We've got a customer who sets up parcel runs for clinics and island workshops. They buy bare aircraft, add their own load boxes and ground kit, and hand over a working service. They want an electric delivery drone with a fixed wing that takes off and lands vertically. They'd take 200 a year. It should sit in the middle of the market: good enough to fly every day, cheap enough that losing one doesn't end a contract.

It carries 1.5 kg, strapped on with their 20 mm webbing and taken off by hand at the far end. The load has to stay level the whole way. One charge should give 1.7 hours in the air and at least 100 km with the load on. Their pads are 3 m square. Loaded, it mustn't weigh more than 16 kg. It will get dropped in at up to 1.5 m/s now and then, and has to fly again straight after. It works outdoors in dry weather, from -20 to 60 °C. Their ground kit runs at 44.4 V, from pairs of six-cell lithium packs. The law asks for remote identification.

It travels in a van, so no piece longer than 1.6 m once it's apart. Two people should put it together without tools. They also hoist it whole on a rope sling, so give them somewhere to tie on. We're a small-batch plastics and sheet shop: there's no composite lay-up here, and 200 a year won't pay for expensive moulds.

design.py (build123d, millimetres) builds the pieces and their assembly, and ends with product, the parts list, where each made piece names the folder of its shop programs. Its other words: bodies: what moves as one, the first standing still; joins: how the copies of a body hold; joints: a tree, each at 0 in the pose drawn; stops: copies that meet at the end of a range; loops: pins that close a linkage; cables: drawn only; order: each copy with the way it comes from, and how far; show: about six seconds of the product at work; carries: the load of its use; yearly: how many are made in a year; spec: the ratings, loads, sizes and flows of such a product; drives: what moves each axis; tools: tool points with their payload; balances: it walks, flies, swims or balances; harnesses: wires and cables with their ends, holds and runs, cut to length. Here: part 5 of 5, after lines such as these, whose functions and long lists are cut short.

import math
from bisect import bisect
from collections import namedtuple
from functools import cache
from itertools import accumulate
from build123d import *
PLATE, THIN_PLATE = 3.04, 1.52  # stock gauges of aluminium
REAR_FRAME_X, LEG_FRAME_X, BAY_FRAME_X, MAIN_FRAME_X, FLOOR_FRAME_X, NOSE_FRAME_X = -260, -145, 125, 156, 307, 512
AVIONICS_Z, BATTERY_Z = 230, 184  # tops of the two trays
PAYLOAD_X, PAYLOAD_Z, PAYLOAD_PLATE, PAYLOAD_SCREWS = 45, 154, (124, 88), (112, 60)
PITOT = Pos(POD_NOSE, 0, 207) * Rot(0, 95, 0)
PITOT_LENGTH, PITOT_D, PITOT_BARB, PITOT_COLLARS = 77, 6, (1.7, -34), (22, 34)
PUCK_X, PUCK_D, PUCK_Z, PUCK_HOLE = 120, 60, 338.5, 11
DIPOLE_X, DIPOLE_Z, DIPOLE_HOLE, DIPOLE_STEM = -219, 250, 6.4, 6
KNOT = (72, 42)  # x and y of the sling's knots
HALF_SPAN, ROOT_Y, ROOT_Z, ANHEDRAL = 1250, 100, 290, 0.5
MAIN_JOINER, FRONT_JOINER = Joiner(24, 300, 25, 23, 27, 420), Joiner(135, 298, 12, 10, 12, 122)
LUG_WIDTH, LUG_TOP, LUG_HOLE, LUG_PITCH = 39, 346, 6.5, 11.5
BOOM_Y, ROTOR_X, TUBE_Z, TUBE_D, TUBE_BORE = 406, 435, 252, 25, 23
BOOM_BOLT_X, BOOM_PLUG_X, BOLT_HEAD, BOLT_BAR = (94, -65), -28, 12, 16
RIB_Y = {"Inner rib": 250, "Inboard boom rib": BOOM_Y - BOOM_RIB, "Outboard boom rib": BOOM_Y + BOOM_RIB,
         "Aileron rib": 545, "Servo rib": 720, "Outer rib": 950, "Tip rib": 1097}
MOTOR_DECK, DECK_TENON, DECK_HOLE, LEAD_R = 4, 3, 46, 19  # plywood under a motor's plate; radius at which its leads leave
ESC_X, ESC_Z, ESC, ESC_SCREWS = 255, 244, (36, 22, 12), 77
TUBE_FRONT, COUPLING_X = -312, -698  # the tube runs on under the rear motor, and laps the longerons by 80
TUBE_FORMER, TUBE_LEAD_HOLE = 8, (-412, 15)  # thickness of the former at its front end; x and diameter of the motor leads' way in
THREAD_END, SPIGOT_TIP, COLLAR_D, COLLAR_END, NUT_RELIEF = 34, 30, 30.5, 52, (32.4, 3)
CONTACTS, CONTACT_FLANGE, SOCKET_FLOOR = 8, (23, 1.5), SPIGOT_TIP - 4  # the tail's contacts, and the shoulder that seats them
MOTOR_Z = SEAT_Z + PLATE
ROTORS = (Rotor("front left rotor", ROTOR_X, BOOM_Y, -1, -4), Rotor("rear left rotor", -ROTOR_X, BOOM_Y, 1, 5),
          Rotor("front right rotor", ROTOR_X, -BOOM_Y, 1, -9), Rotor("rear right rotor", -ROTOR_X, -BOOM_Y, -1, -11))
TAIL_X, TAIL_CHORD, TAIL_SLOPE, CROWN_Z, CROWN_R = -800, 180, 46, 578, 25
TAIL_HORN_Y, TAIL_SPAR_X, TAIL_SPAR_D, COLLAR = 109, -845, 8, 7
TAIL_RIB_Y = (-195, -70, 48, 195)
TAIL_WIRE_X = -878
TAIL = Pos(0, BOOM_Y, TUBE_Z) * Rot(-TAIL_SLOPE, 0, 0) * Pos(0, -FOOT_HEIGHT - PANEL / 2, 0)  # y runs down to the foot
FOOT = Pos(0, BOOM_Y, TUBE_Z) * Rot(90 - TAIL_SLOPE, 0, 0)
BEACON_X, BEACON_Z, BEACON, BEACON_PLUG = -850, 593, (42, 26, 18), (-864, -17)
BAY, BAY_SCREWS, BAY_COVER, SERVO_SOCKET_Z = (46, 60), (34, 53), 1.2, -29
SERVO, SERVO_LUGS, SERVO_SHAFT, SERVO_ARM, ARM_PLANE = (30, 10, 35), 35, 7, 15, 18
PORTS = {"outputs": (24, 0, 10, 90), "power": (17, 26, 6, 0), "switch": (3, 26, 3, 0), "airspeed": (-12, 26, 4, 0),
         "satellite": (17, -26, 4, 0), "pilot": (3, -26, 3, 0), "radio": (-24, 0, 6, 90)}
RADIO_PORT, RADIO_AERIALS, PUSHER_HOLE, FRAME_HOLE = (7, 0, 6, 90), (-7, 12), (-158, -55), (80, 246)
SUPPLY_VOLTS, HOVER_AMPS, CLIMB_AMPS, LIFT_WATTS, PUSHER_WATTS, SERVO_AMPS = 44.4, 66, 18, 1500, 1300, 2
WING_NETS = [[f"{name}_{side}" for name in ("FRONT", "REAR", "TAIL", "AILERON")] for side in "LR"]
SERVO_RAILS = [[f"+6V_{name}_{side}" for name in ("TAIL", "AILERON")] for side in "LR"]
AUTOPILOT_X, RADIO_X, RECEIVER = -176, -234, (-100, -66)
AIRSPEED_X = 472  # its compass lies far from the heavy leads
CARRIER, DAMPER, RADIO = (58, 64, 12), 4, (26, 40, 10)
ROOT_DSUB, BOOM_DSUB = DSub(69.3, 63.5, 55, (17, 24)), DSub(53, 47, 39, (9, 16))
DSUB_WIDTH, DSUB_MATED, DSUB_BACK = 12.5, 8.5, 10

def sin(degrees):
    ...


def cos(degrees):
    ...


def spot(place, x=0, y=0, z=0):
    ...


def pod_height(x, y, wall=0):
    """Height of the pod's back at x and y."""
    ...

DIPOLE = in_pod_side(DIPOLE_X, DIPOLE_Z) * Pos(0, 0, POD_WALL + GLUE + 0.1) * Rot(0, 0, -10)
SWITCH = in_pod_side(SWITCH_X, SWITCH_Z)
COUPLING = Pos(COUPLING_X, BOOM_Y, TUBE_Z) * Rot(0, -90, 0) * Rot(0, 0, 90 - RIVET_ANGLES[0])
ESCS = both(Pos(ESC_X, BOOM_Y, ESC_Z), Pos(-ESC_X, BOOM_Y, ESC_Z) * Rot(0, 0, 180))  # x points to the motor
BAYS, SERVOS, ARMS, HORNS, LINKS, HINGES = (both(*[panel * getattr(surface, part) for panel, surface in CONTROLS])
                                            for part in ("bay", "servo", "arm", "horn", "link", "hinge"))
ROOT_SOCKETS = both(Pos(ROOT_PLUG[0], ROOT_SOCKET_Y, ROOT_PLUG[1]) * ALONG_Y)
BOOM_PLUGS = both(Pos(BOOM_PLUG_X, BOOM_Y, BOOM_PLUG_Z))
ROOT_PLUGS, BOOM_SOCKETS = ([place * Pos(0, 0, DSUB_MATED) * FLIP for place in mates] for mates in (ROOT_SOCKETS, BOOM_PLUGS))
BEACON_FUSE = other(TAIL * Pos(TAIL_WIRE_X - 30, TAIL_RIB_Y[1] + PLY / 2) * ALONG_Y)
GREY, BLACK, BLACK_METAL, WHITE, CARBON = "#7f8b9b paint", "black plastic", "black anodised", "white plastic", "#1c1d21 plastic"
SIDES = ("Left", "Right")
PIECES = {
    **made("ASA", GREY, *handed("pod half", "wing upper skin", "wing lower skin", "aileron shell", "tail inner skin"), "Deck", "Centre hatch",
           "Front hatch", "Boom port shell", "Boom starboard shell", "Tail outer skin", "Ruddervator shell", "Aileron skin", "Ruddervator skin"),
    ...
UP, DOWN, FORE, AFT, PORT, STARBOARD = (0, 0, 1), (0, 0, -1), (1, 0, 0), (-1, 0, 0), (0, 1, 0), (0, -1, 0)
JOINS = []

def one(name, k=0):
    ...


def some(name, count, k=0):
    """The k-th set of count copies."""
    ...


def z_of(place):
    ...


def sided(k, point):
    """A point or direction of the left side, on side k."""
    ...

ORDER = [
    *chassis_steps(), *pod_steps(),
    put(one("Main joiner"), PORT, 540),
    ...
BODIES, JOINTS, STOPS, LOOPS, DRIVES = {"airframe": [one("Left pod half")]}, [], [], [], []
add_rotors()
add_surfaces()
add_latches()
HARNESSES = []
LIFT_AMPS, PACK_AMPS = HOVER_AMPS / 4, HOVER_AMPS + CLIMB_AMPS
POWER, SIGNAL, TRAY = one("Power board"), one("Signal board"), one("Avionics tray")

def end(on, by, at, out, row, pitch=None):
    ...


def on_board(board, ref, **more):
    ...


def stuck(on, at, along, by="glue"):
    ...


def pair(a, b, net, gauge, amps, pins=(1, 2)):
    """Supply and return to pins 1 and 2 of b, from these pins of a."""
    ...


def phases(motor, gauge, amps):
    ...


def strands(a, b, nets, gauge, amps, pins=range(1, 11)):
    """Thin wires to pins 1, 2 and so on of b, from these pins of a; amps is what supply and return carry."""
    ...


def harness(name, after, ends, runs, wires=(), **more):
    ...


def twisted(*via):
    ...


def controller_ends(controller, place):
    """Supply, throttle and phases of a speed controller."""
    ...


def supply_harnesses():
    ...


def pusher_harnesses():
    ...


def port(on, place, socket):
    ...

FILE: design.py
def avionics_harnesses():
    carrier, radio = Pos(AUTOPILOT_X, 0, AVIONICS_Z + DAMPER + CARRIER[2]), Pos(RADIO_X, 0, AVIONICS_Z + RADIO[2])
    ports = {name: port(one("Autopilot"), carrier, socket) for name, socket in PORTS.items()}
    satellite, airspeed, switch = map(ports.pop, ("satellite", "airspeed", "switch"))
    sensor, (x, y) = one("Airspeed sensor"), RECEIVER
    harness("Avionics", "@battery floor",
            {**ports, "J9": on_board(POWER, "J9"), **{ref: on_board(SIGNAL, ref) for ref in ("J1", "J2", "J3")},
             "modem": port(one("Command radio"), radio, RADIO_PORT),
             "receiver": end(one("Pilot receiver"), "lead", (x - 15, y, AVIONICS_Z + 4), AFT, PORT, 1.25)},
            [["J9", 105, (-5, -41, 262), (-52, -36, 264), "J1"], ["J2", 70, (-135, 20, 266), "power"],
             ["J3", 38, (-143, 0, 262), "outputs"], ["radio", 45, (-213, 0, 261), "modem"],
             twisted("pilot", 100, (-170, -48, 260), (-150, -68, 240), "receiver")],
            [*strands("J9", "J1", ("+AV", "GND", "CURR", "VOLT"), 22, 1.5), *strands("J2", "power", ("+5V", "+5V", "CURR", "VOLT", "GND", "GND"), 26, 0.6),
             *strands("J3", "outputs", ("GND", *WING_NETS[1], "PUSH", *WING_NETS[0][::-1]), 28, 0.05),
             *strands("radio", "modem", ("+5V", "TX>RX", "RX>TX", "CTS>RTS", "RTS>CTS", "GND"), 28, 0.4),
             *strands("pilot", "receiver", ("+5V", "SBUS", "GND"), 28, 0.06)])
    harness("Safety lead", "@Left half", {"switch": switch, "button": end(one("Safety switch"), "lead", spot(SWITCH, -10, 0, -5), -Plane(SWITCH).x_dir, UP, 1.25)},
            [twisted("switch", 68, (-170, 45, 266), "button")], strands("switch", "button", ("+3V3", "LAMP", "SAFETY"), 28, 0.01))
    harness("Airspeed lead", "@battery floor",
            {"airspeed": {**airspeed, "fitted_in_place": True}, "sensor": end(sensor, "lead", (AIRSPEED_X - 13, 0, BATTERY_Z + 4), AFT, PORT, 1.25)},
            [twisted("airspeed", 135, (-184, 50, 260), (-160, 68, 238), "aft", 110, "middle", 110, "fore", 148, (MAIN_FRAME_X, *FRAME_HOLE),
                     (195, 78, 215), "pack", 100, "floor", 165, (375, 60, 188), (428, 14, 188), "sensor")],
            strands("airspeed", "sensor", ("+5V", "SCL", "SDA", "GND"), 28, 0.02),
            holds={**{name: stuck(TRAY, (at, 76, AVIONICS_Z + 1.2), FORE) for name, at in (("aft", -100), ("middle", 8), ("fore", 116))},
                   **{name: stuck(one("Battery tray"), (at, 74, BATTERY_Z + 1.2), FORE) for name, at in (("pack", 226), ("floor", 324))}})
    harness("Satellite lead", one("Satellite receiver"),
            {"satellite": satellite, "puck": end(one("Satellite receiver"), "lead", (PUCK_X, 0, PUCK_Z), DOWN, PORT, 1.25)},
            [twisted("puck", 110, (100, -8, 322), "sleeve", 210, (-60, -20, 292), (-140, -26, 270), "satellite")],
            strands("satellite", "puck", ("+5V", "CAN_H", "CAN_L", "GND"), 28, 0.1),
            holds={"sleeve": stuck(one("Pod main sleeve"), (MAIN_JOINER.x, -16, MAIN_JOINER.z + MAIN_JOINER.sleeve / 2 + 1.2), AFT, "tape")})
    for k, side in enumerate(SIDES):
        socket = end(one("Command radio"), "U.FL", sided(k, spot(radio, *RADIO_AERIALS, 1)), UP, FORE)
        harness(f"{side} aerial lead", one("Dipole nut", k),
                {"aerial": end(one("Dipole", k), "lead", sided(k, spot(DIPOLE, 0, 0, -DIPOLE_STEM)), sided(k, -z_of(DIPOLE)), UP),
                 "radio": {**socket, "exit": sided(k, PORT)}},
                [["aerial", 55, "radio"]], cables=[{"kind": "coax", "d": 1.13, "from": "aerial", "to": "radio"}])
    for k, kind in enumerate(("Ram", "Static")):
        harness(f"{kind} hose", one("Pitot tube"),
                {"probe": end(one("Pitot tube"), "fitting", sided(k, spot(PITOT, 0, *PITOT_BARB)), -z_of(PITOT), PORT),
                 "sensor": end(sensor, "fitting", sided(k, (AIRSPEED_X + 17, 4, BATTERY_Z + 9)), FORE, PORT)},
                [["probe", 80, "sensor"]], cables=[{"kind": "PU hose 3x2", "d": 3, "from": "probe", "to": "sensor"}])


def cups(name, k, place, shell, out):
    """The solder cups of a D-sub: the pairs of the front and the rear motor, and the signals between them."""
    back, x = spot(place, 0, 0, -DSUB_BACK), sum(shell.power) / 2
    return [end(one(name, k), "solder", back + (dx, 0, 0), out, AFT, pitch) for dx, pitch in ((x, 7), (-x, 7), (0, 2))]


def root_harness(k):
    """Soldered to its socket on the bench: the three plugs pass the socket's cut-out in the fairing."""
    front, rear, signals = cups("Root socket", k, ROOT_SOCKETS[k], ROOT_DSUB, sided(k, STARBOARD))
    tail, aileron = SERVO_RAILS[k]
    harness(f"{SIDES[k]} root", one("Root socket", k),
            {"front feed": on_board(POWER, f"J{4 + 2 * k}"), "rear feed": on_board(POWER, f"J{5 + 2 * k}"),
             "header": on_board(SIGNAL, f"J{4 + k}", keyed="each reaches only its own side"), "front": front, "rear": rear, "signals": signals},
            [["front feed", 80, "front"], ["rear feed", 80, "rear"],
             {"via": ["header", 135, sided(k, (-100, 48, 272)), sided(k, (-50, 52, 274)), sided(k, (-33, 60, 287)), "signals"], "cover": "braid"}],
            [*pair("front feed", "front", "VBUS", 14, LIFT_AMPS, (2, 1)), *pair("rear feed", "rear", "VBUS", 14, LIFT_AMPS, (2, 1)),
             *strands("header", "signals", (*WING_NETS[k], "GND", "GND", tail, aileron), 22, SERVO_AMPS)])


def servo_end(n):
    """The lead is long enough to be plugged in with the servo held outside its bay."""
    return end(one("Servo case", n), "JST PH 3", spot(SERVOS[n], SERVO[0] / 2 - SERVO_SHAFT, 0, SERVO_SOCKET_Z), Plane(SERVOS[n]).x_dir, z_of(SERVOS[n]))


def wing_harness(k):
    """It lies in waves between the webs and slides in the ribs, so that root plug and boom socket each come out to their cups."""
    def waves(x):
        return [sided(k, (x + dx, y, 297)) for dx, y in ((13, 156), (-13, 203), (0, RIB_Y["Inner rib"]), (-13, 292), (13, 336))]

    out, (front, rear, tail, aileron), names = sided(k, PORT), WING_NETS[k], ("front", "rear", "signals")
    root = cups("Root plug", k, ROOT_PLUGS[k], ROOT_DSUB, out)
    boom = cups("Boom socket", k, Pos(sided(k, (0, -2.5, -0.5))) * BOOM_SOCKETS[k], BOOM_DSUB, -out)
    runs = [[f"root {name}", 325, *waves(x), cup["at"] - out * 24, f"boom {name}"] for name, x, cup in zip(names, (-16, -63, -22), boom)]
    harness(f"{SIDES[k]} wing", f"@bay {2 * k + 1}",
            {**{f"root {name}": e for name, e in zip(names, root)}, **{f"boom {name}": e for name, e in zip(names, boom)}, "servo": servo_end(2 * k)},
            [*runs[:2], twisted(*runs[2]),
             twisted("root signals", 475, *waves(-24), sided(k, (BOOM_PLUG_X, BOOM_Y, 300)), "outer",
                     150, sided(k, (-45, 585, 291)), sided(k, (-16, 625, 291)), "servo")],
            [*pair("root front", "boom front", "VBUS", 14, LIFT_AMPS), *pair("root rear", "boom rear", "VBUS", 14, LIFT_AMPS),
             *strands("root signals", "boom signals", (front, rear, tail, "GND", SERVO_RAILS[k][0]), 22, SERVO_AMPS, (1, 2, 3, 5, 7)),
             *strands("root signals", "servo", (aileron, SERVO_RAILS[k][1], "GND"), 24, SERVO_AMPS, (4, 8, 6))],
            holds={"outer": stuck(one("Aileron rib", k), sided(k, (-22, RIB_Y["Aileron rib"], 289.6)), out)})


def tail_contacts(name, k, way):
    back = (SPIGOT_TIP if way > 0 else SOCKET_FLOOR) + way * CONTACTS
    return end(one(name, k), "solder", sided(k, spot(COUPLING, 0, 0, back)), (-way, 0, 0), PORT, 4)


def boom_harnesses(k):
    def inside(x, y, z):
        return sided(k, (x, BOOM_Y, z)) + (0, y, 0)

    front, rear, signals = cups("Boom plug", k, BOOM_PLUGS[k], BOOM_DSUB, DOWN)
    ends, wires = {"front": front, "rear": rear, "signals": signals, "tail": tail_contacts("Tail socket", k, -1)}, []
    for i, (name, way) in enumerate((("front", 1), ("rear", -1))):
        n = 2 * k + i
        ends[f"{name} power"], ends[f"{name} throttle"], outlet = controller_ends(one("Lift controller", n), ESCS[n])
        wires += [*pair(name, f"{name} power", "VBUS", 14, LIFT_AMPS), *strands("signals", f"{name} throttle", (WING_NETS[k][i], "GND"), 26, 0.01, (i + 1, 4))]
        harness(f"{SIDES[k]} {name} phases", one("Plate screw", 4 * n + 3),
                {"phases": outlet, "motor": end(one("Lift motor stator", n), "lead", inside(way * (ROTOR_X - LEAD_R), 0, MOTOR_Z), DOWN, PORT, 3.8)},
                [{"via": ["phases", (180, 170)[i], *[inside(way * x, 0, TUBE_Z + z) for x, z in ((305, 8), (338, -6), (368, 6), (396, -4))], "motor"], "cover": "braid"}],
                phases(WING_NETS[k][i], 14, LIFT_AMPS))
    harness(f"{SIDES[k]} boom", one("Plate screw", 8 * k + 7), ends,
            [["front", 285, inside(15, 0, 249), inside(70, -9, 252), inside(120, 6, 252), inside(170, -9, 260), "front power"],
             ["rear", 230, inside(-70, 0, 249), inside(-115, -9, 266), inside(-165, -4, 250), "rear power"],
             twisted("signals", 320, inside(-10, 10, 252), inside(120, 10, 258), inside(185, 8, 268), "front throttle"),
             twisted("signals", 265, inside(-46, 10, 252), inside(-140, 6, 268), "rear throttle"),
             twisted("signals", 205, inside(-46, 10, 256), inside(-110, 6, 275), "aft",
                     600, inside(-ESC_X, 10, 264), inside(TUBE_FRONT, 6, TUBE_Z + 5), inside(TUBE_LEAD_HOLE[0], 8, TUBE_Z - 4), "tail")],
            [*wires, *strands("signals", "tail", (WING_NETS[k][2], SERVO_RAILS[k][0], "GND"), 22, SERVO_AMPS, (3, 5, 4))],
            holds={"aft": stuck(one("Boom port shell", k), inside(-175, 15.4, 259), AFT, "tape")})


def tail_harness(k):
    def in_panel(x, y, z=0):
        return sided(k, spot(TAIL, x, y, z))

    upward, ribs = sided(k, -Plane(TAIL).y_dir), some("Tail rib", 4, k)
    ends = {"plug": tail_contacts("Tail plug", k, 1), "servo": servo_end(2 * k + 1)}
    holds = {"foot": stuck(ribs[3], in_panel(TAIL_WIRE_X, TAIL_RIB_Y[3], -3.6), upward)}
    runs = [twisted("plug", 220, sided(k, spot(FOOT, TAIL_SPAR_X, 7.5)), sided(k, spot(FOOT, TAIL_WIRE_X - 12, 0, -4)), "foot"),
            twisted("foot", 175, in_panel(-885, 160, 2), in_panel(-856, 110, -2), in_panel(-856, 70, -2), "servo")]
    wires = strands("plug", "servo", (WING_NETS[k][2], SERVO_RAILS[k][0], "GND"), 24, SERVO_AMPS)
    if k:
        ends["beacon"] = {**end(one("Beacon"), "solder", (*BEACON_PLUG, BEACON_Z + 1), DOWN, FORE, 1.2), "drawn": one("Beacon plug"),
                          "after": one("Beacon plug"), "fitted_in_place": True}
        holds |= {f"rib {i + 1}": stuck(ribs[i], in_panel(TAIL_WIRE_X + 14, TAIL_RIB_Y[i], -4.2), upward) for i in range(3)}
        runs.append(twisted("foot", 149, in_panel(-858, 110, 3), "rib 3", 120, "rib 2", 127, "rib 1", 105, (BEACON_PLUG[0], -70, CROWN_Z - 2), "beacon"))
        ends["fuse"] = end(one("Beacon fuse"), "solder", spot(BEACON_FUSE, 0, 0, 8), -upward, FORE, 5)
        runs.append(twisted("rib 3", 125, "fuse"))
        wires += [[SERVO_RAILS[k][0], "plug.2", "fuse.1", "AWG24 red", 0.1], ["+6V_BEACON", "fuse.2", "beacon.1", "AWG26 red", 0.1],
                  ["GND", "plug.3", "beacon.2", "AWG26 black", 0.1]]
    harness(f"{SIDES[k]} tail", f"@{SIDES[k]} stub", ends, runs, wires, holds=holds)


supply_harnesses()
pusher_harnesses()
avionics_harnesses()
for build in (root_harness, wing_harness, boom_harnesses, tail_harness):
    build(0)
    build(1)


def sling():
    """The lifting sling: a white rope across the centre hatch, knotted at each end to a black cord that runs through a lug."""
    def over(x, y, lift):
        return [x, y, pod_height(x, y) + lift]

    def cord(d, finish, points):
        ways = [Vector(points[min(k + 1, len(points) - 1)]) - Vector(points[max(k - 1, 0)]) for k in range(len(points))]
        return {"d": d, "finish": finish, "through": [["airframe", list(p), list(way.normalized())] for p, way in zip(points, ways)]}

    knot = [(KNOT[0] + 5.5 * (sin(a) + 2 * sin(2 * a)), KNOT[1] + 4.5 * (cos(a) - 2 * cos(2 * a)), 7 - 3 * sin(3 * a)) for a in range(30, 360, 30)]
    rope = [over(x, y, lift) for x, y, lift in knot[::-1]] + [over(KNOT[0] + 10, 0, 3.5)] + [over(x, -y, lift) for x, y, lift in knot]
    eye = (MAIN_JOINER.x + LUG_PITCH, ROOT_Y - PLATE / 2, LUG_TOP - 9)
    loop = [over(KNOT[0], KNOT[1] + 10, 5), (eye[0] + 4, eye[1] - 12, eye[2]), eye, (eye[0] + 4, eye[1] + 7, eye[2]),
            (eye[0] + 20, eye[1] + 1, eye[2] - 1), over(KNOT[0] + 4, KNOT[1] + 10, 5)]
    return [cord(6, WHITE, rope), *[cord(2.5, "black rubber", [sided(k, p) for p in loop]) for k in range(2)]]


def flight(lift, push, roll, pitch, yaw, seconds):
    move = {**{rotor.name: 360 * lift for rotor in ROTORS}, "pusher": 360 * push, "left aileron": roll, "right aileron": -roll,
            "left ruddervator": pitch + yaw, "right ruddervator": pitch - yaw}
    return {"move": move, "seconds": seconds, "steady": True}


product = {
    "name": "VTOL fixed-wing delivery drone",
    "yearly": 200,
    "pieces": PIECES,
    "bodies": BODIES,
    "joins": JOINS,
    "joints": JOINTS,
    "stops": STOPS,
    "loops": LOOPS,
    "drives": DRIVES,
    "tools": [{"on": one("Payload plate"), "at": [PAYLOAD_X, 0, PAYLOAD_Z], "payload_kg": 1.5}],
    "carries": [{"on": [one("Payload plate")], "newtons": 15}],
    "balances": True,
    "harnesses": HARNESSES,
    "cables": sling(),
    "order": ORDER,
    "show": [flight(3, 0, 0, 0, 0, 1.2), flight(5, 2, 0, 25, 0, 1), flight(5, 4, 20, -25, 0, 0.9), flight(5, 6, -20, 0, 25, 0.9),
             flight(6, 8, 0, 0, -25, 0.8), flight(9, 8, 0, 0, 0, 1.2)],
    # The grams are an estimate: 12 kg at take-off, less 1.5 kg of payload. The watts are the mean over a flight, mostly cruise
    "spec": {"grams": 10500, "size": [None, 2 * HALF_SPAN, None], "volts": SUPPLY_VOLTS, "watts": 440, "run_hours": 1.7, "use": "aircraft, outdoor",
             "celsius": [-20, 60], "rpm": 6500},
}
